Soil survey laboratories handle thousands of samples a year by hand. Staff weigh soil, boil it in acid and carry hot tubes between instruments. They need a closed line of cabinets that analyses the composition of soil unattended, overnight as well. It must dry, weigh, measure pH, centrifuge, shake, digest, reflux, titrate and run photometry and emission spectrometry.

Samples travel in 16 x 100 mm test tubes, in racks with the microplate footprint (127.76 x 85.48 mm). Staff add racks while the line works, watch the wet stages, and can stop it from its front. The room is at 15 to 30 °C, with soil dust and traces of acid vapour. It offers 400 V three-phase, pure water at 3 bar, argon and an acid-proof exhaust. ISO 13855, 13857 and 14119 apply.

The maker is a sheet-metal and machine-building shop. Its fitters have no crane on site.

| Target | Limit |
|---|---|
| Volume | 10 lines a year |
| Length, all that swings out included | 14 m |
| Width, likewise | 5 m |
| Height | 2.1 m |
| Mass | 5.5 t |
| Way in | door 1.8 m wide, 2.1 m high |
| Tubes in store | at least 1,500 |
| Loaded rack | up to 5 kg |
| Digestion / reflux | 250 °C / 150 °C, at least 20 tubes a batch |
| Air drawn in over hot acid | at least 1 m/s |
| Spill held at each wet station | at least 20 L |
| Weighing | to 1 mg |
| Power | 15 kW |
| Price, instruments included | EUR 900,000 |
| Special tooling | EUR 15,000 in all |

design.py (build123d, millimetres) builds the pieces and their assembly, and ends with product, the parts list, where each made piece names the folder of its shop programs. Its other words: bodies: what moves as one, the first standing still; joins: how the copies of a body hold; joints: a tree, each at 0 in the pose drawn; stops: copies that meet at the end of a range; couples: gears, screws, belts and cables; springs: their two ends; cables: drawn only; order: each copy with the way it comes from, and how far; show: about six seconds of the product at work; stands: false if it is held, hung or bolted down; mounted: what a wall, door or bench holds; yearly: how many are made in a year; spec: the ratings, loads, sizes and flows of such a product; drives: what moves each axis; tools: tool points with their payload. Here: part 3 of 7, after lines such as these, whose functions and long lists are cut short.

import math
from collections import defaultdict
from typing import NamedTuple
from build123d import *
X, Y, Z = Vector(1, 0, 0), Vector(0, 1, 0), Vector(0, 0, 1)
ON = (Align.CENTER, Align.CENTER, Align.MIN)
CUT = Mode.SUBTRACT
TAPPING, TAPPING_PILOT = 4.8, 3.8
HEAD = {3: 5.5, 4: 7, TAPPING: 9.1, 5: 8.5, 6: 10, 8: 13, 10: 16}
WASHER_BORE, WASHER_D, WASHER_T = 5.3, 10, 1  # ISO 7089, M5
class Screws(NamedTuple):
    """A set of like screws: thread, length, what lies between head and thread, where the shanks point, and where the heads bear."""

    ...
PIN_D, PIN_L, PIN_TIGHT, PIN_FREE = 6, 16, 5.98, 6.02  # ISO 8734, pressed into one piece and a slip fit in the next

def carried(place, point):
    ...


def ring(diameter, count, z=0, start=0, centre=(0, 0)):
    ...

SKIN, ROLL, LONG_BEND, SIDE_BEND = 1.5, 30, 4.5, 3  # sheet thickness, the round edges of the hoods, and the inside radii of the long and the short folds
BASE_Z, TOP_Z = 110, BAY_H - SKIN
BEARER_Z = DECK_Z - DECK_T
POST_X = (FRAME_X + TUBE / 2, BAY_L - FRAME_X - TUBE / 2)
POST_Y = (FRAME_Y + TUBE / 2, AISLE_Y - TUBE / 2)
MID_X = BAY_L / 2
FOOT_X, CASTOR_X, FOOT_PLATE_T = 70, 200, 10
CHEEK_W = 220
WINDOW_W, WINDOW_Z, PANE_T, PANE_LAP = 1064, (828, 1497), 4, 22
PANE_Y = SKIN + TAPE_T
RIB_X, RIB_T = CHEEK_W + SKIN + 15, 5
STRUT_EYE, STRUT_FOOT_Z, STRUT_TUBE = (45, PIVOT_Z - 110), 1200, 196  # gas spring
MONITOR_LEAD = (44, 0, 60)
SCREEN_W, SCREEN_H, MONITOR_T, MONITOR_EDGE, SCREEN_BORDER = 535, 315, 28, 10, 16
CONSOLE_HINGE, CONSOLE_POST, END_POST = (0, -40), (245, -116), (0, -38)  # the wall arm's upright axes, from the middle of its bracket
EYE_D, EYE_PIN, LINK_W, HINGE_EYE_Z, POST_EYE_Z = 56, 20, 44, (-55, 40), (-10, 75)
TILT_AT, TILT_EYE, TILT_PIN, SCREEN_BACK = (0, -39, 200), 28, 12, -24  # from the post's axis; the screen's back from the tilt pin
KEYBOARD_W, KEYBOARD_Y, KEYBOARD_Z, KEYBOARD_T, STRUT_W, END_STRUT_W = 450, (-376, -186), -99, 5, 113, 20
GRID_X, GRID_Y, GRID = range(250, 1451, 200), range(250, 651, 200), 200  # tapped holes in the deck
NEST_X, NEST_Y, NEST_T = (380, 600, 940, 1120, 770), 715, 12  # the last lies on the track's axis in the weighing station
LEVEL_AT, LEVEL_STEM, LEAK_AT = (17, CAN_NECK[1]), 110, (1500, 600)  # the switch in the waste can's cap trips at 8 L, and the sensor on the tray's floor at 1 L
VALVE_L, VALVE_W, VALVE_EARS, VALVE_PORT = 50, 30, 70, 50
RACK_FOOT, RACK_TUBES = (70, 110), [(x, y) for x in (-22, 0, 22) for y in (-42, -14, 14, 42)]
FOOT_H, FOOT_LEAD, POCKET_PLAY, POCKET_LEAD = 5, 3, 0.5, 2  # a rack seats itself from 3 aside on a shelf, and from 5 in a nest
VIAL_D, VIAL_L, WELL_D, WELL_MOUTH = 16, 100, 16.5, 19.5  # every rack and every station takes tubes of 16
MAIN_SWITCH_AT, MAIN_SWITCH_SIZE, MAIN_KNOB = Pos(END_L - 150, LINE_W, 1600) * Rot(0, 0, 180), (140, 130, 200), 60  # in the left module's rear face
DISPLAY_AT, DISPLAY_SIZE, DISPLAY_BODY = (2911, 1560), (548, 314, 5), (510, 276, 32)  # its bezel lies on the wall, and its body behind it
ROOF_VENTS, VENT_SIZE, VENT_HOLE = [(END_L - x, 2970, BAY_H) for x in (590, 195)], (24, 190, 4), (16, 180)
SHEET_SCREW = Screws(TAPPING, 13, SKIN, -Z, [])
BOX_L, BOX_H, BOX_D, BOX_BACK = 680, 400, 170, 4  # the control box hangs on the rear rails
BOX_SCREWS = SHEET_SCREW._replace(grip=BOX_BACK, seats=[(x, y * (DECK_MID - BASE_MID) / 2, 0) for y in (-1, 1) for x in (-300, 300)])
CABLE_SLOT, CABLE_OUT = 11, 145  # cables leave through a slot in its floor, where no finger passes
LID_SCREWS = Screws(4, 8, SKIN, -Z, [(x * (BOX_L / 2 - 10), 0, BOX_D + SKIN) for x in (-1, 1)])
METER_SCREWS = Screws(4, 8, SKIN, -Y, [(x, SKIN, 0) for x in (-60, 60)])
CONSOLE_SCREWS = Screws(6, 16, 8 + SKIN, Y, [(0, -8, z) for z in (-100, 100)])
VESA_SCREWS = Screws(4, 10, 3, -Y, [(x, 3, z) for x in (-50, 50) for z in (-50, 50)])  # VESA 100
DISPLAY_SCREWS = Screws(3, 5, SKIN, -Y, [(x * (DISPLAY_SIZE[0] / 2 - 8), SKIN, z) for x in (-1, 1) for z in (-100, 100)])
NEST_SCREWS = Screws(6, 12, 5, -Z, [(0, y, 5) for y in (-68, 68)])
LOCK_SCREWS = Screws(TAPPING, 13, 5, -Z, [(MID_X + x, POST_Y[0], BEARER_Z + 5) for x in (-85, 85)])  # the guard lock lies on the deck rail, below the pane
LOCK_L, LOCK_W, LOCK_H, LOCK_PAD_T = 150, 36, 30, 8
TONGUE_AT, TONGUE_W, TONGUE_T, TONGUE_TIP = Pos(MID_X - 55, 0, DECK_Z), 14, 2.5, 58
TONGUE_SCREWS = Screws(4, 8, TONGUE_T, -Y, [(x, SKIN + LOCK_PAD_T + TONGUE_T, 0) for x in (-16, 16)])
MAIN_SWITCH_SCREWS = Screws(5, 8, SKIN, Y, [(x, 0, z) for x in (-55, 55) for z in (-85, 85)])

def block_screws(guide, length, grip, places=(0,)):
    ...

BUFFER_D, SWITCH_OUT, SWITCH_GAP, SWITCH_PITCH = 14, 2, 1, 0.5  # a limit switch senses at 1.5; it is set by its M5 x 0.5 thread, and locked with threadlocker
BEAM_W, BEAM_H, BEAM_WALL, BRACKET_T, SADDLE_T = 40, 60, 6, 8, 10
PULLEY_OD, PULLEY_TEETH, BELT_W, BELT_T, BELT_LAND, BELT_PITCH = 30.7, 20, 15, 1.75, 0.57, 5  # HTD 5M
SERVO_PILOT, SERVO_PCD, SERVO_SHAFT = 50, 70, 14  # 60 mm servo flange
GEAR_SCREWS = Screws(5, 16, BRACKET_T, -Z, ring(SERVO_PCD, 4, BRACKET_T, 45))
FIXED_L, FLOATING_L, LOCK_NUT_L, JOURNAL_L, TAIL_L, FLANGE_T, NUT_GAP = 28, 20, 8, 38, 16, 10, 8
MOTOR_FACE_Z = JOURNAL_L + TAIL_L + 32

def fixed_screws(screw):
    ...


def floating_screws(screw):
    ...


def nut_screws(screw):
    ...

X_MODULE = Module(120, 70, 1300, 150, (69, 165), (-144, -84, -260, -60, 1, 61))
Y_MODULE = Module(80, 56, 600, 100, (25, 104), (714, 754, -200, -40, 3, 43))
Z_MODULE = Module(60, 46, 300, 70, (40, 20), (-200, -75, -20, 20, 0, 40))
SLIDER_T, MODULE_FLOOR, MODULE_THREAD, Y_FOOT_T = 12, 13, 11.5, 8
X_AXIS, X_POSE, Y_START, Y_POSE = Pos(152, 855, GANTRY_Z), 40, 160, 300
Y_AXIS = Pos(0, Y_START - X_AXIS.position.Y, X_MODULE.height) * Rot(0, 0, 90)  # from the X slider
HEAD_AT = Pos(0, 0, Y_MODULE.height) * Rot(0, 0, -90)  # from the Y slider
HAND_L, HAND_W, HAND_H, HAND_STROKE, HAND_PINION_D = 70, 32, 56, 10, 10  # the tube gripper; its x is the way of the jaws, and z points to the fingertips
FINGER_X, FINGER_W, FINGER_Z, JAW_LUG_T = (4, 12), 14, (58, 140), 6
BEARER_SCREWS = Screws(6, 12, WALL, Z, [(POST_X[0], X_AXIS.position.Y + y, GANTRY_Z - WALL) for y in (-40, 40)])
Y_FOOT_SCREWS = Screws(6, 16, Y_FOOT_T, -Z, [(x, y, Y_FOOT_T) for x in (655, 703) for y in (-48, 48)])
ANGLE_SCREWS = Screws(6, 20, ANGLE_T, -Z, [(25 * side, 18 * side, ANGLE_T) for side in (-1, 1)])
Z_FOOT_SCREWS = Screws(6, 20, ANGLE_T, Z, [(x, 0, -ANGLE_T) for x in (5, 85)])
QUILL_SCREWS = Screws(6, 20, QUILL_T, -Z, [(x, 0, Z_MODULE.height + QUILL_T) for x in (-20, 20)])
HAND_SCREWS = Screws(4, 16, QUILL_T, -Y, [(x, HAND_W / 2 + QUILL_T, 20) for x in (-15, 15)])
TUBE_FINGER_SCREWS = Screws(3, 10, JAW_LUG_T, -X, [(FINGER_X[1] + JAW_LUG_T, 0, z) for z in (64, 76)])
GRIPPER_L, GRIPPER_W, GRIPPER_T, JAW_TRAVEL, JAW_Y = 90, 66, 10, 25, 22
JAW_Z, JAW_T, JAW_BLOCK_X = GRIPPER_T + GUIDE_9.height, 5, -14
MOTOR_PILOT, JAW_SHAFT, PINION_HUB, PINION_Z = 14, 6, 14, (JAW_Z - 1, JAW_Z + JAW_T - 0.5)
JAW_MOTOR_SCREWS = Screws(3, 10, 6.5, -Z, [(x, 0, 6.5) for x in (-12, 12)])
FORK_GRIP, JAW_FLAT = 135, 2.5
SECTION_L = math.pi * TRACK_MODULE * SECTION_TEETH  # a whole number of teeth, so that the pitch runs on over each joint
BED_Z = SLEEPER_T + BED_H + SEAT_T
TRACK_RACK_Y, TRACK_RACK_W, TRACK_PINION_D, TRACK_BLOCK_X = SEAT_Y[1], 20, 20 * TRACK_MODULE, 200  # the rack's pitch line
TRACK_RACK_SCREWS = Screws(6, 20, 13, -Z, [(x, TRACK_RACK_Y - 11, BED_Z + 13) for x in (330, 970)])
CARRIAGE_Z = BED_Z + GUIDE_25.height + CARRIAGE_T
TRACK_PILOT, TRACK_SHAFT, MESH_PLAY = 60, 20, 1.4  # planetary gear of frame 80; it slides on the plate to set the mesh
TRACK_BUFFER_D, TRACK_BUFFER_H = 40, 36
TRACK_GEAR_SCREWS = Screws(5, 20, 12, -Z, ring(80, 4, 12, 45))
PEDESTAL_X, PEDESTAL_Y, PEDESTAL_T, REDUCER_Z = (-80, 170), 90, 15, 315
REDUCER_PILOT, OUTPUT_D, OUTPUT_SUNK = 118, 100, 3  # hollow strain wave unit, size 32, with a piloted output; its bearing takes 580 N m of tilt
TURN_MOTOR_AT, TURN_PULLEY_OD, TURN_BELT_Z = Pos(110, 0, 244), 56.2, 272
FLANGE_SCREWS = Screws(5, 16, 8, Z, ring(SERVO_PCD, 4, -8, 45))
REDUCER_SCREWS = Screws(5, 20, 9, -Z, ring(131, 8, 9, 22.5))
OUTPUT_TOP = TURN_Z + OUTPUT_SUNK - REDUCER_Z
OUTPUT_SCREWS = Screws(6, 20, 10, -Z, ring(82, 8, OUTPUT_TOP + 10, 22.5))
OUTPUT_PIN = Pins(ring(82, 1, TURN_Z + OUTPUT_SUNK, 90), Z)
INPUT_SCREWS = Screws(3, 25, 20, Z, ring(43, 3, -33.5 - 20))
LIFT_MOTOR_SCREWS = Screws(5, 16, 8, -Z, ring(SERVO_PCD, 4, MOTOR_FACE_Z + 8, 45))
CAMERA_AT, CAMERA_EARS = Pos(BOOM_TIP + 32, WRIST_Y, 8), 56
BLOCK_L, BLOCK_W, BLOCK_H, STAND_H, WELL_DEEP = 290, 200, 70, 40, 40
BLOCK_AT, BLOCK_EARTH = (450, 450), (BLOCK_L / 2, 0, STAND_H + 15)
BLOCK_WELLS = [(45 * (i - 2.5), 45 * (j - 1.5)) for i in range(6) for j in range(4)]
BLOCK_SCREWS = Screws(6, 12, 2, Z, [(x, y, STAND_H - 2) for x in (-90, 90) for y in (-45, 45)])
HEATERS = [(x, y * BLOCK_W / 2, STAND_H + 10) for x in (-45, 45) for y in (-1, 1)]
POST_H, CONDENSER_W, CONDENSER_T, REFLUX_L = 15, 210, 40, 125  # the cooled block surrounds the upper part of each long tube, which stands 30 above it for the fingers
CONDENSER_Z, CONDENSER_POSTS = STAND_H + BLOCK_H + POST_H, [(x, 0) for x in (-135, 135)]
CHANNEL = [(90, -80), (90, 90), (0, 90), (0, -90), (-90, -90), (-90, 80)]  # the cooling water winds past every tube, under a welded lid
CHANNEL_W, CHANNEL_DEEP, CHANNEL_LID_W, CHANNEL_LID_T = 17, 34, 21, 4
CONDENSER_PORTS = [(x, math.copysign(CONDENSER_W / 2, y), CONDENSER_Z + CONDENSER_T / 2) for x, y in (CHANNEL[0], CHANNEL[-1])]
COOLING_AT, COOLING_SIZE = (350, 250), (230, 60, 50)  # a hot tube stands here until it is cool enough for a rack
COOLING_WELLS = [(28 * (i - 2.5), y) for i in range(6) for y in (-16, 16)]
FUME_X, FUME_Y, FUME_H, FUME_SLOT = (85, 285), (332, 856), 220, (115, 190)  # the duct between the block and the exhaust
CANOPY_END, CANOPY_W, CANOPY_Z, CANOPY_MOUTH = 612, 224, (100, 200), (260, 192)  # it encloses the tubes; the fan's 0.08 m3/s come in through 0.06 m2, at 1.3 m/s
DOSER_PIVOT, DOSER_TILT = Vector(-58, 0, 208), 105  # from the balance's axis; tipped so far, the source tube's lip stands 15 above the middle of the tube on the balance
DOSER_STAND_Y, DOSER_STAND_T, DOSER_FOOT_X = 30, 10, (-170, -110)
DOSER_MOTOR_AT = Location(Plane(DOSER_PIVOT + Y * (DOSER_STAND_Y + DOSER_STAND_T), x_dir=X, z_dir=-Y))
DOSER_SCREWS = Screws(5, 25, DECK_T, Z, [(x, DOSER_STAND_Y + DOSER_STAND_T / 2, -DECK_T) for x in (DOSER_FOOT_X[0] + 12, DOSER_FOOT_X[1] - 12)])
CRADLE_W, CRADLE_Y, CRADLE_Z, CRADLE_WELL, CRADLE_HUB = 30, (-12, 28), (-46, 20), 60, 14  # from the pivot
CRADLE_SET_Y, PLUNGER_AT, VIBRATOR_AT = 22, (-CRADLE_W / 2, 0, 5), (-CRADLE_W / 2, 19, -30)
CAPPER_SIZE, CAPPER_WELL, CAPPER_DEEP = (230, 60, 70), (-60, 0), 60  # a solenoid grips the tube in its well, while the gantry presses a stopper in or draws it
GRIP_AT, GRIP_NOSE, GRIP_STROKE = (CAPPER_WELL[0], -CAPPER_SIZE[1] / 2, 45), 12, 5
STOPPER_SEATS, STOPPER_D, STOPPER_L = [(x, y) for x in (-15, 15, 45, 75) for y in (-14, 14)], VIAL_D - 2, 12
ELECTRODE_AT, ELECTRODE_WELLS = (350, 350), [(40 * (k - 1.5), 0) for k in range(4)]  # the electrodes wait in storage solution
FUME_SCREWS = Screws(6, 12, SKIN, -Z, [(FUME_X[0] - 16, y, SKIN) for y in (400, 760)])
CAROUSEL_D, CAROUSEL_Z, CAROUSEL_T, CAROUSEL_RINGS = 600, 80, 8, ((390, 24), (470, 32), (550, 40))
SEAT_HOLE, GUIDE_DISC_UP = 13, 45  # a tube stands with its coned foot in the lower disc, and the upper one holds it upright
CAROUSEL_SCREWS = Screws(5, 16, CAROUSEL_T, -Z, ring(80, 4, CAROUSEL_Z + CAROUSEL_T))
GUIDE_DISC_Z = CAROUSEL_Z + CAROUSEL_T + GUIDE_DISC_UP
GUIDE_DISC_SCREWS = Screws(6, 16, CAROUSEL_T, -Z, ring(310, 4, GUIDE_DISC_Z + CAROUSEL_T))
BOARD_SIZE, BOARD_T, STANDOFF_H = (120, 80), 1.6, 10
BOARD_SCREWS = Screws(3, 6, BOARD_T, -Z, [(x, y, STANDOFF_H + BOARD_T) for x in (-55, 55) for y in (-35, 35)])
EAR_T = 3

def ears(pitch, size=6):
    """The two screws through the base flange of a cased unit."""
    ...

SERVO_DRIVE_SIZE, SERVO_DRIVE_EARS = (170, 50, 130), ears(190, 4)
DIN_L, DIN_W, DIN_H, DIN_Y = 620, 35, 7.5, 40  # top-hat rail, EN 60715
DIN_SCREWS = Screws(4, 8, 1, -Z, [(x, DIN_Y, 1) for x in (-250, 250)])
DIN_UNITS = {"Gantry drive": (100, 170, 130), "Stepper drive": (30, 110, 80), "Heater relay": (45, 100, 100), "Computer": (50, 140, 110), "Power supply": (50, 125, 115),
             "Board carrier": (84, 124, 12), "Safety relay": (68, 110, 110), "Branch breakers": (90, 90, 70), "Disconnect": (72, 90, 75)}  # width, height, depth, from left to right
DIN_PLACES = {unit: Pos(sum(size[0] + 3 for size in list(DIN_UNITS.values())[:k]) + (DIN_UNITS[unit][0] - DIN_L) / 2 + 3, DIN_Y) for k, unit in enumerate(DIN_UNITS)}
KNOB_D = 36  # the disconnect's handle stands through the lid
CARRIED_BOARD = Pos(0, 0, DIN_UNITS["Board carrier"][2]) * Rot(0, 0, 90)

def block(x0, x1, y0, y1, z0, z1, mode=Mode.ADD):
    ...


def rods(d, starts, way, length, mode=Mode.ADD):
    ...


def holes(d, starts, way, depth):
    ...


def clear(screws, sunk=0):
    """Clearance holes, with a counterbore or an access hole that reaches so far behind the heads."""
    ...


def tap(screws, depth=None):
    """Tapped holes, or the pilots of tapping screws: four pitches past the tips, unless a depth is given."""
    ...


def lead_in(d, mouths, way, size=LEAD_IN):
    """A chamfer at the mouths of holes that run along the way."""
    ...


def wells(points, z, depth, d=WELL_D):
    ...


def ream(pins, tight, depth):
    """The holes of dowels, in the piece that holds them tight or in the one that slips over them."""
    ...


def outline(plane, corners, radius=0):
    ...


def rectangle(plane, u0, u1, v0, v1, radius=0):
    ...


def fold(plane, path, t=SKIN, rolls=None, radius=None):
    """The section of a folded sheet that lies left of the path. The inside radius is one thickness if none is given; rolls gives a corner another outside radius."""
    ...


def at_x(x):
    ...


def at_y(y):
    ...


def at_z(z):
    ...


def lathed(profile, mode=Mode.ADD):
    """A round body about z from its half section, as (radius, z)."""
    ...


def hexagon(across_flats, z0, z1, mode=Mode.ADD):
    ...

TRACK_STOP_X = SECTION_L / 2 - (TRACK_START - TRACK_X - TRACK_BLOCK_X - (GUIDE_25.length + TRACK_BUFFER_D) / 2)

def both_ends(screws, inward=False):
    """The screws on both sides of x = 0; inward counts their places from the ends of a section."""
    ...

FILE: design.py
def make_nest():
    with BuildPart() as nest:
        extrude(rectangle(Plane.XY, -50, 50, -78, 78, 6), NEST_T)
        w, l = RACK_FOOT[0] / 2 + POCKET_PLAY, RACK_FOOT[1] / 2 + POCKET_PLAY
        extrude(rectangle(Plane.XY, -w, w, -l, l, 6), NEST_T, mode=CUT)
        chamfer(nest.faces().sort_by(Axis.Z)[-1].inner_wires()[0].edges(), POCKET_LEAD)
        clear(NEST_SCREWS, NEST_T)
    return nest.part


RINSE_SCREWS = Screws(6, 20, 10, -Z, [(x, 0, 10) for x in (-GRID / 2, GRID / 2)])
RINSE_L, RINSE_H, RINSE_FLOOR, RINSE_WELL = 100, 60, 8, 13  # a probe of 12 leans 1 degree at most
RINSE_WELLS = [(x, 0) for x in (-30, 0, 30)]
PASSAGE_D, PASSAGE_L = 7, RINSE_L / 2 + RINSE_WELLS[-1][0]
RINSE_PORTS = [(-RINSE_L / 2, 0, 20), (RINSE_L / 2, 0, 48)]  # water comes in low, rises round the probes and runs off at the top


def make_rinse_block():  # its overflow takes 0.5 L a minute before the wells brim, five times what the valve lets in
    with BuildPart() as rinse:
        extrude(rectangle(Plane.XY, -115, 115, -20, 20, 6), RINSE_SCREWS.grip)
        block(-RINSE_L / 2, RINSE_L / 2, -20, 20, 0, RINSE_H)
        mouths = [(x, y, RINSE_H) for x, y in RINSE_WELLS]
        holes(RINSE_WELL, mouths, -Z, RINSE_H - RINSE_FLOOR)
        lead_in(RINSE_WELL, mouths, -Z, 3)
        for port, way in zip(RINSE_PORTS, (X, -X)):
            holes(PASSAGE_D, [port], way, PASSAGE_L)
            holes(10, [port], way, 12)
        clear(RINSE_SCREWS)
    return rinse.part


def make_electrode_stand():
    with BuildPart() as stand:
        Box(230, 40, RINSE_H, align=ON)
        wells(ELECTRODE_WELLS, RINSE_H, RINSE_H - RINSE_FLOOR, RINSE_WELL)
        clear(RINSE_SCREWS, RINSE_H)
    return stand.part


def make_capper():
    with BuildPart() as capper:
        top = CAPPER_SIZE[2]
        Box(*CAPPER_SIZE, align=ON)
        wells([CAPPER_WELL], top, CAPPER_DEEP)
        holes(STOPPER_D + 0.5, [(x, y, top) for x, y in STOPPER_SEATS], -Z, STOPPER_L + 2)
        holes(16, [GRIP_AT], Y, GRIP_NOSE + 4)
        holes(7, [GRIP_AT], Y, CAPPER_SIZE[1] / 2)
        clear(RINSE_SCREWS, top)
    return capper.part


def make_doser_stand():  # it stands on the deck, clear of the balance, and reaches over it
    with BuildPart() as stand:
        (x0, x1), (x, _, z) = DOSER_FOOT_X, DOSER_PIVOT
        corners = [(x0, 0), (x1, 0), (x1, z - 52), (x1 + 30, z - 22), (x + 22, z - 22), (x + 22, z + 22), (x0 + 60, z + 22), (x0, z - 38)]
        extrude(outline(at_y(DOSER_STAND_Y), corners), DOSER_STAND_T, dir=Y)
        holes(MOTOR_PILOT + 0.1, [DOSER_MOTOR_AT.position], -Y, DOSER_STAND_T)
        clear(JAW_MOTOR_SCREWS.moved(DOSER_MOTOR_AT), DOSER_STAND_T)
        tap(DOSER_SCREWS)
    return stand.part


def make_doser_cradle():  # it tips the source tube, which a spring plunger holds in it; its origin is the pivot
    with BuildPart() as cradle:
        block(-CRADLE_W / 2, CRADLE_W / 2, *CRADLE_Y, *CRADLE_Z)
        wells([(0, 0)], CRADLE_Z[1], CRADLE_WELL)
        holes(PIN_FREE, [(0, CRADLE_Y[1], 0)], -Y, CRADLE_HUB)
        holes(3, [(0, CRADLE_SET_Y, 0)], X, CRADLE_W / 2)
        holes(6, [PLUNGER_AT], X, CRADLE_W / 2)
        holes(4, [VIBRATOR_AT], X, 10)
    return cradle.part


STAND_SCREWS = Screws(6, 12, 2, -Z, [(x, 0, 2) for x in (-GRID, GRID)])


def make_block_stand():
    with BuildPart() as stand:
        x = BLOCK_L / 2 + 10
        path = [(-GRID - 15, 0), (2 - x, 0), (2 - x, STAND_H - 2), (x - 2, STAND_H - 2), (x - 2, 0), (GRID + 15, 0)]
        extrude(fold(at_y(-BLOCK_W / 2), path, t=2), BLOCK_W, dir=Y)
        clear(STAND_SCREWS)
        clear(BLOCK_SCREWS)
    return stand.part


PROBES = [(0, y * BLOCK_W / 2, STAND_H + 35) for y in (-1, 1)]


def make_heating_block():  # coated with PTFE against the acids
    with BuildPart() as heater:
        block(-BLOCK_L / 2, BLOCK_L / 2, -BLOCK_W / 2, BLOCK_W / 2, STAND_H, STAND_H + BLOCK_H)
        wells(BLOCK_WELLS, STAND_H + BLOCK_H, WELL_DEEP)
        holes(5, [BLOCK_EARTH], -X, 10)
        tap(BLOCK_SCREWS)
        for seat, probe in zip(HEATERS, PROBES * 2):
            inward = Y * -math.copysign(1, seat[1])
            holes(10.1, [seat], inward, 84)
            holes(12, [seat], inward, 18)
            holes(6, [probe], inward, 14)
        holes(6, [(x, y, STAND_H + BLOCK_H) for x, y in CONDENSER_POSTS], -Z, 14)
    return heater.part


CONDENSER_SCREWS = Screws(6, 20, 13, -Z, [(*point, CONDENSER_Z + 13) for point in CONDENSER_POSTS])
CONDENSER_TOP = CONDENSER_Z + CONDENSER_T


def winding(width):
    """The plan of the water channel, on the condenser's top."""
    with BuildSketch(at_z(CONDENSER_TOP)) as plan:
        for start, end in zip(CHANNEL, CHANNEL[1:]):
            SlotCenterPoint((Vector(start) + Vector(end)) / 2, end, width)
    return plan.sketch

def make_condenser():
    with BuildPart() as cooler:
        block(-BLOCK_L / 2, BLOCK_L / 2, -CONDENSER_W / 2, CONDENSER_W / 2, CONDENSER_Z, CONDENSER_TOP)
        wells(BLOCK_WELLS, CONDENSER_TOP, CONDENSER_T)
        extrude(winding(CHANNEL_W), CHANNEL_DEEP, dir=-Z, mode=CUT)
        extrude(winding(CHANNEL_LID_W), CHANNEL_LID_T, dir=-Z, mode=CUT)
        for port, way in zip(CONDENSER_PORTS, (Y, -Y)):
            holes(10, [port], way, CONDENSER_W / 2 - CHANNEL[-1][1])
        clear(CONDENSER_SCREWS, CONDENSER_T)
    return cooler.part


def make_condenser_lid():
    with BuildPart() as lid:
        extrude(winding(CHANNEL_LID_W - 0.2), CHANNEL_LID_T, dir=-Z)
    return lid.part


COOLING_SCREWS = Screws(6, 20, 10, -Z, [(x, 0, 10) for x in (-GRID / 2, GRID / 2)])


def make_cooling_stand():  # it passes the tubes' heat on to the deck, and is coated with PTFE against the acids
    with BuildPart() as stand:
        Box(*COOLING_SIZE, align=ON)
        wells(COOLING_WELLS, COOLING_SIZE[2], WELL_DEEP)
        clear(COOLING_SCREWS, COOLING_SIZE[2])
    return stand.part


def make_fume_canopy():  # welded to the hood; the tubes' mouths lie under its top, through which only the fingers reach
    with BuildPart() as canopy:
        (x, y), (low, top), (length, width) = BLOCK_AT, CANOPY_Z, CANOPY_MOUTH
        y0, y1 = y - CANOPY_W / 2, y + CANOPY_W / 2
        extrude(fold(at_x(FUME_X[1]), [(y1, low), (y1, top), (y0, top), (y0, low)]), CANOPY_END - FUME_X[1] - 4, dir=X)
        extrude(fold(at_y(y0 + 4), [(CANOPY_END, low), (CANOPY_END, top), (CANOPY_END - 20, top)]), CANOPY_W - 8, dir=Y)
        extrude(rectangle(at_z(top), x - length / 2, x + length / 2, y - width / 2, y + width / 2, 10), -SKIN, mode=CUT)
        for port_x, _, z in CONDENSER_PORTS:  # for the condenser's fittings
            extrude(rectangle(at_y(y0), x + port_x - 12, x + port_x + 12, low - 12, z + 12, 8), CANOPY_W, dir=Y, mode=CUT)
    return canopy.part


def make_fume_hood():  # a lean-to that leads from the canopy to the exhaust; the deck is its floor
    with BuildPart() as duct:
        (x0, x1), (y0, y1), face = FUME_X, FUME_Y, FUME_X[1] - SKIN
        extrude(fold(at_z(0), [(x0, y1 - SKIN), (face, y1 - SKIN), (face, y0 + SKIN), (x0, y0 + SKIN)]), FUME_H - 12, dir=Z)
        extrude(outline(at_y(y0), [(x0, 0), (face, FUME_H), (x0, FUME_H)]), y1 - y0, dir=Y, mode=CUT)
        extrude(fold(at_y(y0 + 4), [(x0 - 28, 0), (x0, 0), (face, FUME_H), (face, 0)]), y1 - y0 - 8, dir=Y)
        near, far = BLOCK_AT[1] - BLOCK_W / 2, BLOCK_AT[1] + BLOCK_W / 2
        extrude(rectangle(at_x(x1), near, far, *FUME_SLOT, 10), SKIN, dir=-X, mode=CUT)
        block(face, x1, near - 1, far + 1, 0, 3, CUT)  # it bridges the stand's foot
        clear(FUME_SCREWS)
    return duct.part


CAROUSEL_PLACES = [point for diameter, count in CAROUSEL_RINGS for point in ring(diameter, count, CAROUSEL_Z)]


def make_carousel_disc():
    with BuildPart() as disc:
        rods(CAROUSEL_D, [(0, 0, CAROUSEL_Z)], Z, CAROUSEL_T)
        holes(SEAT_HOLE, CAROUSEL_PLACES, Z, CAROUSEL_T)
        holes(50, [(0, 0, CAROUSEL_Z)], Z, CAROUSEL_T)
        holes(6, [(x, y, CAROUSEL_Z) for x, y, _ in GUIDE_DISC_SCREWS.seats], Z, CAROUSEL_T)
        clear(CAROUSEL_SCREWS)
    return disc.part


def make_guide_disc():
    with BuildPart() as disc:
        rods(CAROUSEL_D, [(0, 0, GUIDE_DISC_Z)], Z, CAROUSEL_T)
        holes(270, [(0, 0, GUIDE_DISC_Z)], Z, CAROUSEL_T)
        wells(CAROUSEL_PLACES, GUIDE_DISC_Z + CAROUSEL_T, CAROUSEL_T)
        clear(GUIDE_DISC_SCREWS)
    return disc.part


CUP_SCREW, CUP_SPACER_T = Screws(6, 25, 10, -Z, [(0, 0, 10)]), 5
CUP_HEATER_AT, CUP_EARTH, CUP_EYE = (22, -45, 12), (-22, -45, 12), (35, 0, 34)  # the colour sensor looks through the liquid
CUP_PROBE = (0, -45, 34)


def make_cup_heater():
    with BuildPart() as heater:
        extrude(rectangle(Plane.XY, -35, 35, -45, 45, 5), 60)
        wells([(0, 0)], 60, 38)
        holes(6, [CUP_EYE], -X, 35)
        holes(5, [CUP_EARTH], Y, 10)
        holes(6, [CUP_PROBE], Y, 14)
        clear(CUP_SCREW, 12)
        holes(10.1, [CUP_HEATER_AT], Y, 84)
        holes(12, [CUP_HEATER_AT], Y, 18)
    return heater.part


def make_io_board():
    with BuildPart() as board:
        extrude(rectangle(Plane.XY, -BOARD_SIZE[0] / 2, BOARD_SIZE[0] / 2, -BOARD_SIZE[1] / 2, BOARD_SIZE[1] / 2, 3), BOARD_T)
        holes(3.2, [(x, y, 0) for x, y, _ in BOARD_SCREWS.seats], Z, BOARD_T)
    return board.part


# ======== Bought parts: fasteners

CAP_KEY = {3: 2.5, 4: 3, 5: 4, 6: 5, 8: 6, 10: 8}
STANDOFF_L = RIB_X + RIB_T - CHEEK_W - SKIN


def make_cap_screw(size, length):  # ISO 4762
    with BuildPart() as screw:
        Cylinder(HEAD[size] / 2, size, align=ON)
        rods(size, [(0, 0, 0)], -Z, length)
        hexagon(CAP_KEY[size], 0.45 * size, size, CUT)
    return screw.part


def make_washer():  # ISO 7089
    with BuildPart() as washer:
        Cylinder(WASHER_D / 2, WASHER_T, align=ON)
        Hole(WASHER_BORE / 2)
    return washer.part


def make_tapping_screw():  # drawn without its point
    with BuildPart() as screw:
        Cylinder(HEAD[TAPPING] / 2, 3.5, align=ON)
        rods(TAPPING, [(0, 0, 0)], -Z, SHEET_SCREW.length)
    return screw.part


def make_set_screw():  # ISO 4026
    with BuildPart() as screw:
        rods(3, [(0, 0, 0)], -Z, 4)
        hexagon(1.5, -1.5, 0, CUT)
    return screw.part


def make_shoulder_screw(shoulder):  # DIN 923, M6 with a shoulder of 8; its origin is the shoulder's seat
    with BuildPart() as screw:
        lathed([(0, -5), (3, -5), (3, 0), (4, 0), (4, shoulder), (6.5, shoulder), (6.5, shoulder + 3.1), (0, shoulder + 3.1)])
        block(-7, 7, -0.8, 0.8, shoulder + 1.7, shoulder + 4, CUT)
    return screw.part


def make_standoff(size, flats, length, stud):
    with BuildPart() as standoff:
        hexagon(flats, 0, length)
        rods(size, [(0, 0, 0)], -Z, stud)
        holes(size, [(0, 0, length)], -Z, min(length - 3, 9))
    return standoff.part


def make_dowel(d, length):  # ISO 8734
    with BuildPart() as dowel:
        Cylinder(d / 2, length, align=ON)
        chamfer(dowel.edges().filter_by(GeomType.CIRCLE), d / 12)
    return dowel.part


# ======== Bought parts: cabinet fittings

FOOT_TOP = BASE_Z - FOOT_PLATE_T
WHEEL_D, WHEEL_W, WHEEL_TRAIL = 75, 28, 24


def make_levelling_foot():
    with BuildPart() as foot:
        lathed([(0, 0), (50, 0), (50, 10), (13, 23), (13, 40), (8, 40), (8, BASE_Z + 20), (0, BASE_Z + 20)])
        hexagon(24, FOOT_TOP - 14.8, FOOT_TOP)  # its lock nut
    return foot.part


def make_castor():
    with BuildPart() as fork:
        side = [(-28, FOOT_TOP - 10), (28, FOOT_TOP - 10), (WHEEL_TRAIL + 12, WHEEL_D / 2 - 10), (WHEEL_TRAIL - 12, WHEEL_D / 2 - 10)]
        extrude(outline(Plane.XZ, side, 5), WHEEL_W / 2 + 4, both=True)
        block(-50, 70, -WHEEL_W / 2 - 1, WHEEL_W / 2 + 1, 0, FOOT_TOP - 14, CUT)
        rods(52, [(0, 0, FOOT_TOP - 10)], Z, 10)
        rods(12, [(0, 0, FOOT_TOP)], Z, 20)
        rods(8, [(WHEEL_TRAIL, -WHEEL_W / 2 - 2, WHEEL_D / 2)], Y, WHEEL_W + 4)
        rods(WHEEL_D, [(WHEEL_TRAIL, -WHEEL_W / 2, WHEEL_D / 2)], Y, WHEEL_W)
    return fork.part


def make_stud_part(d, height, size, stud):
    """A round part on a threaded stud: a buffer, a magnet catch, a push button, a thermostat."""
    with BuildPart() as part:
        lathed([(0, -stud), (size / 2, -stud), (size / 2, 0), (d / 2, 0), (d / 2, height), (0, height)])
    return part.part


def make_stop_button():
    with BuildPart() as button:
        lathed([(0, -25), (8, -25), (8, 0), (11, 0), (11, 6), (7, 6), (7, 13), (15, 13), (15, 18), (10, 22), (0, 23)])
    return button.part


def make_card_reader():
    with BuildPart() as reader:
        extrude(rectangle(Plane.XZ, -20, 20, -45, 45, 4), 18)
        chamfer(reader.faces().sort_by(Axis.Y)[0].edges(), 2)
    return reader.part


def make_window_lock():  # a spring throws its bolt through the tongue, and a solenoid draws it; the bolt is not drawn
    with BuildPart() as lock:
        y0, y1, (x, _, z) = POST_Y[0] - LOCK_W / 2, POST_Y[0] + LOCK_W / 2, TONGUE_AT.position
        block(LOCK_SCREWS.seats[0][0] - 8, LOCK_SCREWS.seats[1][0] + 8, y0, y1, BEARER_Z, BEARER_Z + LOCK_SCREWS.grip)
        block(MID_X - LOCK_L / 2, MID_X + LOCK_L / 2, y0, y1, BEARER_Z, BEARER_Z + LOCK_H)
        block(x - TONGUE_W / 2 - 2, x + TONGUE_W / 2 + 2, y0, TONGUE_TIP + 4, z - 4, z + 4, CUT)
        clear(LOCK_SCREWS)
    return lock.part


def make_lock_tongue():
    with BuildPart() as tongue:
        seat = SKIN + LOCK_PAD_T
        extrude(rectangle(at_y(seat), -23, 23, -7, 7, 2), TONGUE_T, dir=Y)
        block(-TONGUE_W / 2, TONGUE_W / 2, seat, TONGUE_TIP, -TONGUE_T / 2, TONGUE_T / 2)
        block(-4, 4, TONGUE_TIP - 14, TONGUE_TIP - 5, -TONGUE_T, TONGUE_T, CUT)  # the bolt's eye
        clear(TONGUE_SCREWS)
    return tongue.part


def make_main_switch():  # its case lies behind the sheet, and its handle stands through it
    with BuildPart() as switch:
        width, depth, height = MAIN_SWITCH_SIZE
        extrude(rectangle(at_y(SKIN), -width / 2, width / 2, -height / 2, height / 2, 8), depth, dir=Y)
        rods(MAIN_KNOB, [(0, SKIN, 0)], -Y, 12)
        extrude(rectangle(at_y(SKIN - 12), -7, 7, -26, 26, 5), 22)
        holes(8, [(-7, -20, 16)], X, 14)  # for a padlock
        tap(MAIN_SWITCH_SCREWS)
    return switch.part


def make_glazing_tape():
    with BuildPart() as tape:
        for lap, mode in ((PANE_LAP - 2, Mode.ADD), (2, CUT)):
            block(MID_X - WINDOW_W / 2 - lap, MID_X + WINDOW_W / 2 + lap, SKIN, PANE_Y, WINDOW_Z[0] - lap, WINDOW_Z[1] + lap, mode)
    return tape.part


def make_limit_switch():
    with BuildPart() as switch:
        rods(5, [(0, 0, SWITCH_OUT)], -Z, 18)
    return switch.part


STRUT_SHUT = math.dist(STRUT_EYE, (POST_Y[0], STRUT_FOOT_Z))


def make_gas_spring():
    with BuildPart() as strut:
        lathed([(0, 5), (3, 5), (3, 16), (7.5, 16), (7.5, STRUT_TUBE), (3, STRUT_TUBE), (3, STRUT_SHUT - 5), (0, STRUT_SHUT - 5)])
        eyes = [(-3.8, 0, z) for z in (0, STRUT_SHUT)]
        rods(14, eyes, X, 7.6)
        holes(8.1, eyes, X, 7.6)
    return strut.part


MONITOR_AT = Pos(0, SCREEN_BACK, 0)


def eye_pin(axis, z0, z1):
    """The pin that stands in an eye between these heights, with 0.1 of play at either end."""
    rods(EYE_PIN, [(*axis, z0 - 0.1)], Z, z1 - z0 + 0.2)


def make_console_bracket():
    with BuildPart() as bracket:
        (low, high), y = HINGE_EYE_Z, CONSOLE_HINGE[1]
        extrude(rectangle(at_y(0), -30, 30, -115, 115, 14), 8)
        extrude(outline(at_x(-18), [(-8, -92), (-8, low - 2), (y, low - 2), (y, low - 28)]), 36, dir=X)
        rods(EYE_D, [(*CONSOLE_HINGE, low - 0.1)], -Z, 30)
        eye_pin(CONSOLE_HINGE, low, high)
        rods(EYE_D - 12, [(*CONSOLE_HINGE, high + 0.1)], Z, 5)
        clear(CONSOLE_SCREWS)
    return bracket.part


def make_console_arm():  # the link rises from the bracket's eye to the post's
    with BuildPart() as arm:
        way, flat = Vector(CONSOLE_POST) - Vector(CONSOLE_HINGE), 35
        (a0, a1), (b0, b1), length = HINGE_EYE_Z, POST_EYE_Z, way.length
        side = [(0, a0), (flat, a0), (length - flat, b0), (length, b0), (length, b1), (length - flat, b1), (flat, a1), (0, a1)]
        extrude(outline(Plane(CONSOLE_HINGE, x_dir=way, z_dir=way.cross(Z)), side), LINK_W / 2, both=True)
        for axis, (low, high) in ((CONSOLE_HINGE, HINGE_EYE_Z), (CONSOLE_POST, POST_EYE_Z)):
            rods(EYE_D, [(*axis, low)], Z, high - low)
            holes(EYE_PIN + 0.1, [(*axis, low)], Z, high - low)
    return arm.part


def make_end_console_bracket():  # a wall plate with one eye, in which the post turns
    with BuildPart() as bracket:
        (low, high), y = POST_EYE_Z, END_POST[1]
        extrude(rectangle(at_y(0), -65, 65, -115, 115, 24), 8)
        extrude(outline(at_x(-LINK_W / 2), [(-8, -80), (-8, high), (y, high), (y, low), (-16, low)]), LINK_W, dir=X)
        rods(EYE_D, [(*END_POST, low)], Z, high - low)
        holes(EYE_PIN + 0.1, [(*END_POST, low)], Z, high - low)
        holes(18, [MONITOR_LEAD], -Y, 8)
        clear(CONSOLE_SCREWS)
    return bracket.part


POST_FACE, STRUT_Z = -48, (20, 60)


def make_console_post():  # its origin lies on its axis
    with BuildPart() as column:
        (low, high), (_, y, z), half = POST_EYE_Z, TILT_AT, 20
        rods(EYE_D - 12, [(0, 0, low - 0.1)], -Z, 5)
        eye_pin((0, 0), low, high)
        rods(EYE_D, [(0, 0, high + 0.1)], Z, 10)
        block(-half, half, POST_FACE, 0, high + 0.1, high + 10.1)
        block(-half, half, POST_FACE, -EYE_D / 2 - 1.5, STRUT_Z[0], z)
        rods(TILT_EYE, [(-half, y, z)], X, 2 * half)
        block(-10.1, 10.1, y - TILT_EYE, y + TILT_EYE, z - 20, z + 20, CUT)
        rods(TILT_PIN, [(-half, y, z)], X, 2 * half)
    return column.part


def make_console_head():  # its origin lies on the tilt pin
    with BuildPart() as head:
        extrude(rectangle(at_y(SCREEN_BACK), -60, 60, -60, 60, 8), VESA_SCREWS.grip, dir=Y)
        block(-10, 10, SCREEN_BACK, 0, -TILT_EYE / 2, TILT_EYE / 2)
        rods(TILT_EYE, [(-10, 0, 0)], X, 20)
        holes(TILT_PIN + 0.1, [(-10, 0, 0)], X, 20)
        clear(VESA_SCREWS.moved(MONITOR_AT))
    return head.part


def make_tray_strut(width):
    with BuildPart() as strut:
        y, back = POST_FACE - KEYBOARD_T, KEYBOARD_Y[1]
        extrude(fold(at_x(-width / 2), [(y, STRUT_Z[1]), (y, STRUT_Z[0]), (back + 8, KEYBOARD_Z), (back - 54, KEYBOARD_Z)], t=KEYBOARD_T), width, dir=X)
    return strut.part


def make_keyboard_tray():
    with BuildPart() as tray:
        (front, back), top = KEYBOARD_Y, KEYBOARD_Z + KEYBOARD_T
        extrude(rectangle(at_z(KEYBOARD_Z), -KEYBOARD_W / 2, KEYBOARD_W / 2, front, back, 12), KEYBOARD_T)
        block(12 - KEYBOARD_W / 2, KEYBOARD_W / 2 - 12, front, front + 5, top, top + 6)  # its lip
        for x in (-150, 150):  # the keyboard's stops
            block(x - 25, x + 25, back - 22, back, top, top + 16)
    return tray.part


def bezel(w, h, t, border, edge):
    """The front of a monitor or a meter, t before y = 0, with the recess for its screen."""
    extrude(rectangle(at_y(edge - t), -w / 2, w / 2, -h / 2, h / 2, 6), edge)
    block(border - w / 2, w / 2 - border, -t, 3 - t, 1.5 * border - h / 2, h / 2 - border, CUT)


def make_monitor():  # a thin panel, whose back swells toward the middle
    with BuildPart() as case:
        bezel(*MONITOR, MONITOR_EDGE)
        loft([rectangle(at_y(y), inset - SCREEN_W / 2, SCREEN_W / 2 - inset, inset - SCREEN_H / 2, SCREEN_H / 2 - inset) for y, inset in ((MONITOR_EDGE - MONITOR_T, 12), (0, 60))])
        tap(VESA_SCREWS, 9)
    return case.part


def make_meter():
    with BuildPart() as case:
        bezel(*METER, METER[2])
        tap(METER_SCREWS, 9)
    return case.part


def make_display_face(w, h, t, border):
    with BuildPart() as face:
        block(border + 1 - w / 2, w / 2 - border - 1, 1 - t, 3 - t, 1.5 * border + 1 - h / 2, h / 2 - border - 1)
    return face.part


MONITOR, METER, DISPLAY = (SCREEN_W, SCREEN_H, MONITOR_T, SCREEN_BORDER), (200, 150, 35, 16), (*DISPLAY_SIZE, SCREEN_BORDER)


def make_wall_display():
    with BuildPart() as case:
        t, (w, h, deep) = DISPLAY_SIZE[2], DISPLAY_BODY
        bezel(*DISPLAY, t)
        block(-w / 2, w / 2, 0, deep, -h / 2, h / 2)
        tap(DISPLAY_SCREWS, t - 0.5)
    return case.part


def make_roof_vent():
    with BuildPart() as vent:
        (w, length, t), (hole_w, hole_l) = VENT_SIZE, VENT_HOLE
        extrude(rectangle(Plane.XY, -w / 2, w / 2, -length / 2, length / 2, 4), t)
        block(0.2 - hole_w / 2, hole_w / 2 - 0.2, 0.2 - hole_l / 2, hole_l / 2 - 0.2, -6, 0)
        with Locations((0, 0, -1)), GridLocations(6, hole_l / 2 - 2, 2, 2):
            Box(4, hole_l / 2 - 6, t + 6, mode=CUT)
    return vent.part


# ======== Bought parts: guides and drives


def rail_section(guide, play):
    w, h, waist = guide.rail_w / 2 + play, guide.rail_h, guide.rail_w / 10
    half = [(w, 0), (w, 0.45 * h + play), (w - waist, 0.55 * h + play), (w - waist, 0.7 * h - play), (w, 0.8 * h - play), (w, h + play)]
    return half + [(-y, z) for y, z in half[::-1]]


def make_rail(guide, x0, x1, screws):
    with BuildPart() as rail:
        extrude(outline(at_x(x0), rail_section(guide, 0)), x1 - x0, dir=X)
        clear(screws, guide.sink)
    return rail.part


def make_guide_block(guide):
    with BuildPart() as carriage:
        block(-guide.length / 2, guide.length / 2, -guide.width / 2, guide.width / 2, guide.gap, guide.height)
        extrude(outline(Plane.YZ, rail_section(guide, 0.04)), guide.length, both=True, mode=CUT)
        tap(block_screws(guide, 0, 0), guide.depth)
    return carriage.part


def rail_ends(fittings):
    return fittings[0][0][0] + BUFFER_D / 2 + 1, fittings[0][1][0] - BUFFER_D / 2 - 1


class Servo(NamedTuple):
    """A servo with its flange on z = 0 and its shaft toward +z; a geared one has its planetary gear's length before the motor."""

    frame: float
    length: float
    shaft_l: float
    screws: Screws
    gear_l: float = 0
    gear_frame: float = 60

    @property
    def shaft(self):
        return TRACK_SHAFT if self.gear_frame > 60 else SERVO_SHAFT

    @property
    def pilot(self):
        return TRACK_PILOT if self.gear_frame > 60 else SERVO_PILOT


MOTOR_SEAT = Pos(0, 0, MOTOR_FACE_Z) * Rot(180, 0, 0)
BELT_SERVO, TRACK_SERVO = Servo(60, 150, 38, GEAR_SCREWS, 62), Servo(60, 176, 56, TRACK_GEAR_SCREWS, 70, 80)
LIFT_SERVO = Servo(60, 150, 30, LIFT_MOTOR_SCREWS.moved(MOTOR_SEAT.inverse()))
TURN_SERVO = Servo(60, 90, 30, FLANGE_SCREWS)


def make_servo_case(servo):
    with BuildPart() as case:
        half, flange = servo.frame / 2, servo.gear_frame / 2
        front = servo.gear_l or servo.screws.grip
        extrude(rectangle(Plane.XY, -flange, flange, -flange, flange, 2), -front)
        corner = 0.4 * half + 2  # relieved for the flange screws
        octagon = [(half, half - corner), (half - corner, half), (corner - half, half), (-half, half - corner)]
        extrude(outline(at_z(-front), octagon + [(-x, -y) for x, y in octagon]), servo.length - front - 20, dir=-Z)
        rods(servo.frame - 4, [(0, 0, 20 - servo.length)], -Z, 20)  # the encoder's cap
        rods(servo.pilot, [(0, 0, 0)], Z, 3)
        holes(servo.shaft + 0.1, [(0, 0, 3)], -Z, 33)
        if servo.gear_l:
            tap(servo.screws, 12)
        else:
            clear(servo.screws, servo.length)
    return case.part


def make_shaft(d, length):
    with BuildPart() as shaft:
        rods(d, [(0, 0, -29.9)], Z, length + 29.9)
    return shaft.part


def make_jaw_shaft():
    with BuildPart() as shaft:
        add(make_shaft(JAW_SHAFT, JAW_Z + 4))
        block(JAW_FLAT, JAW_SHAFT, -JAW_SHAFT, JAW_SHAFT, GRIPPER_T + 1, JAW_Z + 4, CUT)
    return shaft.part


def make_jaw_motor():
    with BuildPart() as motor:
        lathed([(0, -62), (16, -62), (16, 0), (MOTOR_PILOT / 2, 0), (MOTOR_PILOT / 2, 3), (3.05, 3), (3.05, -30), (0, -30)])
        tap(JAW_MOTOR_SCREWS, 6)
    return motor.part


def pulley(od, middle, bore, hub_d=0, hub_z=0):
    """A flanged toothed pulley, drawn over its teeth; a hub is slit for its clamp screw, which is not drawn."""
    low, high, r = middle - BELT_W / 2 - 1, middle + BELT_W / 2 + 1, od / 2
    lathed([(bore / 2, low - 1), (r + 2.6, low - 1), (r + 2.6, low), (r, low), (r, high), (r + 2.6, high), (r + 2.6, high + 1), (bore / 2, high + 1)])
    if hub_d:
        lathed([(bore / 2, hub_z), (hub_d / 2, hub_z), (hub_d / 2, low - 1), (bore / 2, low - 1)])
        block(0, hub_d, -0.5, 0.5, hub_z, low - 1.5, CUT)


PULLEY_OUT = BEAM_W / 2 + BRACKET_T


def make_drive_pulley():
    with BuildPart() as wheel:
        pulley(PULLEY_OD, PULLEY_OUT, SERVO_SHAFT, 28, BRACKET_T + 2)
    return wheel.part


def make_idler_pulley():
    with BuildPart() as wheel:
        pulley(PULLEY_OD, PULLEY_OUT, 10.05)
    return wheel.part


def make_idler_stud():
    with BuildPart() as stud:
        low, high = PULLEY_OUT - BELT_W / 2 - 2.05, PULLEY_OUT + BELT_W / 2 + 2.05
        lathed([(0, 0), (4, 0), (4, BRACKET_T), (8, BRACKET_T), (8, low), (5, low), (5, high), (7, high), (7, high + 3), (0, high + 3)])
    return stud.part


def make_turn_motor_pulley():
    with BuildPart() as wheel:
        pulley(TURN_PULLEY_OD, TURN_BELT_Z - TURN_MOTOR_AT.position.Z, SERVO_SHAFT, 32, 11)
    return wheel.part


def make_reducer_pulley():
    with BuildPart() as wheel:
        pulley(TURN_PULLEY_OD, TURN_BELT_Z - REDUCER_Z, 36)
        lathed([(18, -53.5), (26, -53.5), (26, -50), (18, -50)])
        clear(INPUT_SCREWS)
    return wheel.part


def make_belt(span, od=PULLEY_OD):
    """A toothed belt round pulleys at the origin and at x = span. It is drawn without teeth, from its pitch line outward and the pulling run with its land"""
    with BuildPart() as belt:
        with BuildSketch():
            with Locations((span / 2, 0)):
                SlotCenterToCenter(span, od + 2 * BELT_T)
                SlotCenterToCenter(span, od + 2 * BELT_LAND, mode=CUT)
            with Locations((span / 2, -(od + BELT_T) / 2)):
                Rectangle(span, BELT_T)
        extrude(amount=BELT_W / 2, both=True)
    return belt.part


def make_ball_screw(screw):
    with BuildPart() as spindle:
        end, top = -screw.thread - FLOATING_L + 2, JOURNAL_L + TAIL_L
        lathed([(0, end), (screw.tail / 2, end), (screw.tail / 2, 0.5 - screw.thread), (screw.d / 2, 0.5 - screw.thread), (screw.d / 2, 0), (screw.journal / 2, 0),
                (screw.journal / 2, JOURNAL_L), (screw.tail / 2, JOURNAL_L), (screw.tail / 2, top), (0, top)])
    return spindle.part


def make_ball_nut(screw):
    with BuildPart() as nut:
        rods(screw.flange, [(0, 0, 0)], -Z, FLANGE_T)
        Box(screw.flange, screw.flats, 2 * FLANGE_T, mode=Mode.INTERSECT)
        rods(screw.nut_d, [(0, 0, 0)], -Z, screw.nut_l)
        Hole(screw.d / 2)
        clear(nut_screws(screw))
    return nut.part


def make_support(screw, fixed):
    z0, z1 = (0, FIXED_L) if fixed else (-screw.thread - FLOATING_L, -screw.thread)
    screws = fixed_screws(screw) if fixed else floating_screws(screw)
    with BuildPart() as support:
        block(-screw.support_w / 2, screw.support_w / 2, -screw.centre, screws.seats[0][1], z0, z1)
        block(15 - screw.support_w / 2, screw.support_w / 2 - 15, -screw.centre, screw.journal + 2, z0, z1)
        holes((screw.journal if fixed else screw.tail) + 0.04, [(0, 0, z0)], Z, z1 - z0)
        clear(screws)
    return support.part


def make_lock_nut(screw):
    with BuildPart() as nut:
        hexagon(screw.journal + 7, FIXED_L + 0.02, FIXED_L + LOCK_NUT_L)
        holes(screw.journal, [(0, 0, FIXED_L)], Z, LOCK_NUT_L)
    return nut.part


def make_coupling(screw, servo):
    z0, z1, middle = JOURNAL_L + 2, MOTOR_FACE_Z - 14, JOURNAL_L + TAIL_L + 1
    with BuildPart() as coupling:
        r = servo.shaft / 2 + 9
        lathed([(screw.tail / 2, z0), (r, z0), (r, z1), (servo.shaft / 2, z1), (servo.shaft / 2, middle), (screw.tail / 2 - 1, middle), (screw.tail / 2 - 1, middle - 0.5), (screw.tail / 2, middle - 0.5)])
        for z in (z0, z1 - 10):  # the slits of its clamp hubs
            block(0, r, -0.5, 0.5, z, z + 10, CUT)
    return coupling.part


def make_reducer_housing():
    with BuildPart() as housing:
        r, bore = REDUCER_PILOT / 2, OUTPUT_D / 2 + 0.45
        lathed([(22.95, -27.5), (r, -27.5), (r, 0), (71, 0), (71, 9), (r, 9), (r, 20), (bore, 20), (bore, 2), (22.95, 2)])
        clear(REDUCER_SCREWS)
    return housing.part


def make_reducer_output():
    with BuildPart() as output:
        lathed([(22.95, 2.3), (OUTPUT_D / 2, 2.3), (OUTPUT_D / 2, OUTPUT_TOP), (22.95, OUTPUT_TOP)])
        tap(OUTPUT_SCREWS, 12)
        ream(OUTPUT_PIN.moved(Pos(0, 0, -REDUCER_Z)), False, 10)
    return output.part


def make_reducer_input():
    with BuildPart() as shaft:
        lathed([(18, -33.5), (25, -33.5), (25, -27.9), (22.5, -27.9), (22.5, 22), (18, 22)])
        tap(INPUT_SCREWS, 5.5)
    return shaft.part


def make_track_rack(x0, x1):  # module 2; rack and pinion are drawn to their pitch lines and listed as a unit
    with BuildPart() as rack:
        block(x0 + 0.1, x1 - 0.1, TRACK_RACK_Y - TRACK_RACK_W, TRACK_RACK_Y, BED_Z, BED_Z + 20)
        clear(between(both_ends(TRACK_RACK_SCREWS), x0, x1), 7)
    return rack.part


def between(screws, x0, x1):
    return screws._replace(seats=[seat for seat in screws.seats if x0 < seat[0] < x1])

TRACK_SPANS = {"full": (-SECTION_L / 2, SECTION_L / 2), "first": (0, SECTION_L / 2), "last": (-SECTION_L / 2, 0)}  # about a joint of the bed
END_RAIL_X = SECTION_L / 2 - TRACK_STOP_X + TRACK_BUFFER_D / 2 + 1


def make_track_pinion():
    with BuildPart() as pinion:
        r, low = TRACK_PINION_D / 2 - 0.2, CARRIAGE_Z - BED_Z - 20
        lathed([(TRACK_SHAFT / 2, low - 16), (18, low - 16), (18, low), (r, low), (r, low + 18), (TRACK_SHAFT / 2, low + 18)])
        block(0, 18, -0.5, 0.5, low - 16, low - 2, CUT)
    return pinion.part


# ======== Bought parts: the gantries' modules and grippers

X_FOOT_SCREWS = [BEARER_SCREWS.moved(X_AXIS.inverse() * Pos(x - POST_X[0], 0, 0)) for x in POST_X]
MODULE_FEET = {X_MODULE: X_FOOT_SCREWS, Y_MODULE: [], Z_MODULE: [Z_FOOT_SCREWS]}  # the screws that go into each
MODULE_LOADS = {X_MODULE: Y_FOOT_SCREWS.moved(Y_AXIS), Y_MODULE: ANGLE_SCREWS.moved(HEAD_AT), Z_MODULE: QUILL_SCREWS}


def runner(module, x0, x1, play, mode):
    top, w = module.height - SLIDER_T - 0.5, module.width
    block(x0, x1, 6 - w / 2 - play, w / 2 - 6 + play, MODULE_FLOOR - play, top - 8 + play, mode)
    block(x0, x1, -w / 4 - play, w / 4 + play, MODULE_FLOOR, top + 0.5, mode)


def make_module_case(module):
    with BuildPart() as case:
        first, last = -module.slider / 2, module.stroke + module.slider / 2
        block(first - module.ends[0], last + module.ends[1], -module.width / 2, module.width / 2, 0, module.height - SLIDER_T - 0.5)
        runner(module, first, last, 0.05, CUT)
        block(*module.motor)
        for screws in MODULE_FEET[module]:
            tap(screws, MODULE_THREAD)
        if module is Y_MODULE:  # its foot
            (x0, y0, _), (x1, y1, _) = Y_FOOT_SCREWS.seats[0], Y_FOOT_SCREWS.seats[-1]
            block(x0 - 10, x1 + 10, y0 - 10, y1 + 10, 0, Y_FOOT_T)
            clear(Y_FOOT_SCREWS)
    return case.part


def make_module_slider(module):
    with BuildPart() as slider:
        half = module.slider / 2
        block(-half, half, -module.width / 2, module.width / 2, module.height - SLIDER_T, module.height)
        runner(module, -half, half, 0, Mode.ADD)
        tap(MODULE_LOADS[module], MODULE_THREAD)
    return slider.part


JAW_BAR_END = FINGER_X[1] + JAW_LUG_T + HAND_STROKE


def jaw_bar(x1, neck_x, play, mode):
    """A jaw's rack, drawn to its pitch line, and the neck that leads out of the case."""
    pitch_y = HAND_PINION_D / 2
    block(-JAW_BAR_END, x1, pitch_y - play, pitch_y + 7 + play, HAND_H - 16 - play, HAND_H - 6 + play, mode)
    block(neck_x, x1, pitch_y - play, pitch_y + 4 + play, HAND_H - 6, HAND_H + 0.5, mode)


def make_tube_gripper():
    with BuildPart() as case:
        Box(HAND_L, HAND_W, HAND_H, align=ON)
        jaw_bar(JAW_BAR_END, -JAW_BAR_END, 0.05, CUT)
        mirror(about=Plane.XZ, mode=Mode.INTERSECT)
        holes(HAND_PINION_D, [(0, 0, HAND_H - 7)], -Z, 20)
        tap(HAND_SCREWS, 8)
    return case.part


def make_tube_gripper_pinion():  # on the gear motor's shaft; its teeth are not drawn
    with BuildPart() as pinion:
        rods(HAND_PINION_D - 0.1, [(0, 0, HAND_H - 7.05)], -Z, 19.9)
    return pinion.part


def make_tube_jaw():
    with BuildPart() as jaw:
        x0, x1 = FINGER_X[1], FINGER_X[1] + JAW_LUG_T
        jaw_bar(x1, x0, 0, Mode.ADD)
        block(x0, x1, -FINGER_W / 2 - 2, FINGER_W / 2 + 2, HAND_H + 0.5, HAND_H + 26)
        clear(TUBE_FINGER_SCREWS)
    return jaw.part


# ======== Bought parts: electrics and instruments


def casing(length, width, height, screws, radius=4):
    """A case on a base flange that has two ears."""
    reach = abs(screws.seats[0][0]) + 1.5 * screws.size
    extrude(rectangle(Plane.XY, -reach, reach, -min(width, 60) / 2, min(width, 60) / 2, 3), EAR_T)
    extrude(rectangle(Plane.XY, -length / 2, length / 2, -width / 2, width / 2, radius), height)
    clear(screws)


def make_servo_drive():
    with BuildPart() as case:
        length, _, height = SERVO_DRIVE_SIZE
        casing(*SERVO_DRIVE_SIZE, SERVO_DRIVE_EARS, 2)
        block(8 - length / 2, length / 2 - 8, -6, 6, height - 8, height, CUT)  # its terminals lie in here
    return case.part


def make_control_box():
    with BuildPart() as box:
        x, y = BOX_L / 2, BOX_H / 2
        block(-x, x, -y, y, -BOX_BACK, BOX_D)
        block(SKIN - x, x - SKIN, SKIN - y, y - SKIN, 0, BOX_D, CUT)
        block(20 - x, x - 20, -y, SKIN - y, CABLE_OUT - CABLE_SLOT / 2, CABLE_OUT + CABLE_SLOT / 2, CUT)
        for strip_x, strip_y, _ in BOX_SCREWS.seats[2:]:  # its wall strips
            block(strip_x - 15, strip_x + 15, -strip_y - 15, strip_y + 15, -BOX_BACK, 0)
        with Locations(*[(lug_x, 0, BOX_D - 12) for lug_x, _, _ in LID_SCREWS.seats]):
            Box(20, 20, 12, align=ON)
        clear(BOX_SCREWS)
        tap(LID_SCREWS, 12)
        tap(DIN_SCREWS, BOX_BACK)
    return box.part


def make_control_box_lid():
    with BuildPart() as lid:
        block(-BOX_L / 2, BOX_L / 2, -BOX_H / 2, BOX_H / 2, BOX_D, BOX_D + SKIN)
        holes(KNOB_D + 3, [DIN_PLACES["Disconnect"].position + Z * BOX_D], Z, SKIN)
        clear(LID_SCREWS)
    return lid.part


def make_din_rail():
    with BuildPart() as rail:
        half = [(13.5, 0), (13.5, DIN_H - 1), (DIN_W / 2, DIN_H - 1), (DIN_W / 2, DIN_H), (12.5, DIN_H), (12.5, 1)]
        extrude(outline(at_x(-DIN_L / 2), [(DIN_Y + y, z) for y, z in half] + [(DIN_Y - y, z) for y, z in half[::-1]]), DIN_L, dir=X)
        clear(DIN_SCREWS)
    return rail.part


def clip_on(unit):
    """A case whose foot clips over the rail."""
    width, height, depth = DIN_UNITS[unit]
    block(-width / 2, width / 2, -height / 2, height / 2, 3, depth)
    block(-width / 2, width / 2, -DIN_W / 2, DIN_W / 2, 3, DIN_H, CUT)


def make_din_unit(unit):
    with BuildPart() as case:
        width, height, depth = DIN_UNITS[unit]
        clip_on(unit)
        block(-width / 4 - 4, 4 - width / 4, 5 - height / 2, height / 2 - 5, depth - 8, depth, CUT)  # its terminals lie in here
    return case.part


CARRIER_SCREWS = BOARD_SCREWS.only(0, 3).moved(CARRIED_BOARD)


def make_board_carrier():
    with BuildPart() as carrier:
        clip_on("Board carrier")
        with Locations(*[carried(CARRIED_BOARD, (x, y, 0)) for x, y, _ in BOARD_SCREWS.seats]):
            Box(5.5, 5.5, STANDOFF_H, align=ON)
        tap(CARRIER_SCREWS, 7)
    return carrier.part


def make_disconnect():
    with BuildPart() as switch:
        add(make_din_unit("Disconnect"))
        rods(8, [(0, 0, DIN_H)], Z, BOX_D - DIN_H)  # the extension shaft
        rods(KNOB_D, [(0, 0, BOX_D - 8)], Z, 14)
        block(-5, 5, -16, 16, BOX_D + 6, BOX_D + 24)
        holes(6, [(-5, 8, BOX_D + 15)], X, 10)  # for a padlock
    return switch.part


def make_water_valve():
    with BuildPart() as valve:
        casing(VALVE_L, VALVE_W, VALVE_PORT + 12, ears(VALVE_EARS, 4))
        for side in (-1, 1):
            holes(8, [(side * VALVE_L / 2, 0, VALVE_PORT)], -X * side, 16)
    return valve.part


def make_level_switch():
    with BuildPart() as switch:
        lathed([(0, -LEVEL_STEM), (4, -LEVEL_STEM), (4, -10), (5, -10), (5, 0), (7, 0), (7, 18), (0, 18)])
    return switch.part


def make_leak_sensor():  # its eye looks down on the floor, from between two feet
    with BuildPart() as sensor:
        extrude(rectangle(Plane.XY, -20, 20, -14, 14, 4), 14)
        block(-6, 6, -14, 14, 0, 1, CUT)
    return sensor.part


SEAT_DEEP, SHAKER_TOP = 55, 160


def make_instrument(length, width, height, seats):
    """A bench instrument with a row of seats for tubes in its top, and a control panel."""
    with BuildPart() as unit:
        casing(length, width, height, instrument_ears(length), 15)
        if seats:
            holes(WELL_D, [(45 * (k - (seats - 1) / 2), 0, height) for k in range(seats)], -Z, SEAT_DEEP)
        block(-length / 4, length / 4, -width / 2, 3 - width / 2, height / 4, height / 2, CUT)
    return unit.part


def make_camera():
    with BuildPart() as camera:
        casing(40, 29, 36, ears(CAMERA_EARS, 4), 2)
        rods(20, [(20, 0, 24)], X, 3)
    return camera.part


def instrument_ears(length):
    return ears(GRID * math.ceil((length + 20) / GRID))


def make_shaker():
    with BuildPart() as platform:
        add(make_instrument(*INSTRUMENTS["Shaker"]))
        rods(60, [(0, 0, 96)], Z, 4)
        extrude(rectangle(at_z(100), -170, 170, -130, 130, 15), SHAKER_TOP - 100)
        holes(WELL_D, [(*well, SHAKER_TOP) for well in BLOCK_WELLS], -Z, SEAT_DEEP)
    return platform.part


PLUNGER_REACH = (CRADLE_W - VIAL_D) / 2


def make_spring_plunger():  # its origin is the mouth of its hole
    with BuildPart() as plunger:
        lathed([(1.5, 1.5 - PLUNGER_REACH), (3, 1.5 - PLUNGER_REACH), (3, 8), (0, 8), (0, 0), (1.5, 0)])
    return plunger.part


def make_plunger_pin():
    with BuildPart() as pin:
        rods(3, [(0, 0, 0)], -Z, PLUNGER_REACH)
    return pin.part


def make_solenoid():
    with BuildPart() as case:
        lathed([(3.05, -GRIP_NOSE), (8, -GRIP_NOSE), (8, 0), (12.5, 0), (12.5, 45), (0, 45), (0, 35), (8.05, 35), (8.05, 25 - GRIP_STROKE), (3.05, 25 - GRIP_STROKE)])
    return case.part


def make_solenoid_plunger():
    with BuildPart() as plunger:
        tip = VIAL_D / 2 + 1 - CAPPER_SIZE[1] / 2
        lathed([(0, tip), (3, tip), (3, 25), (8, 25), (8, 35), (0, 35)])
    return plunger.part


def make_stopper():  # its origin lies under its head, by which the gantry takes it
    with BuildPart() as stopper:
        lathed([(0, -STOPPER_L), (STOPPER_D / 2, -STOPPER_L), (STOPPER_D / 2, 0), (VIAL_D / 2, 0), (VIAL_D / 2, 16), (0, 16)])
    return stopper.part
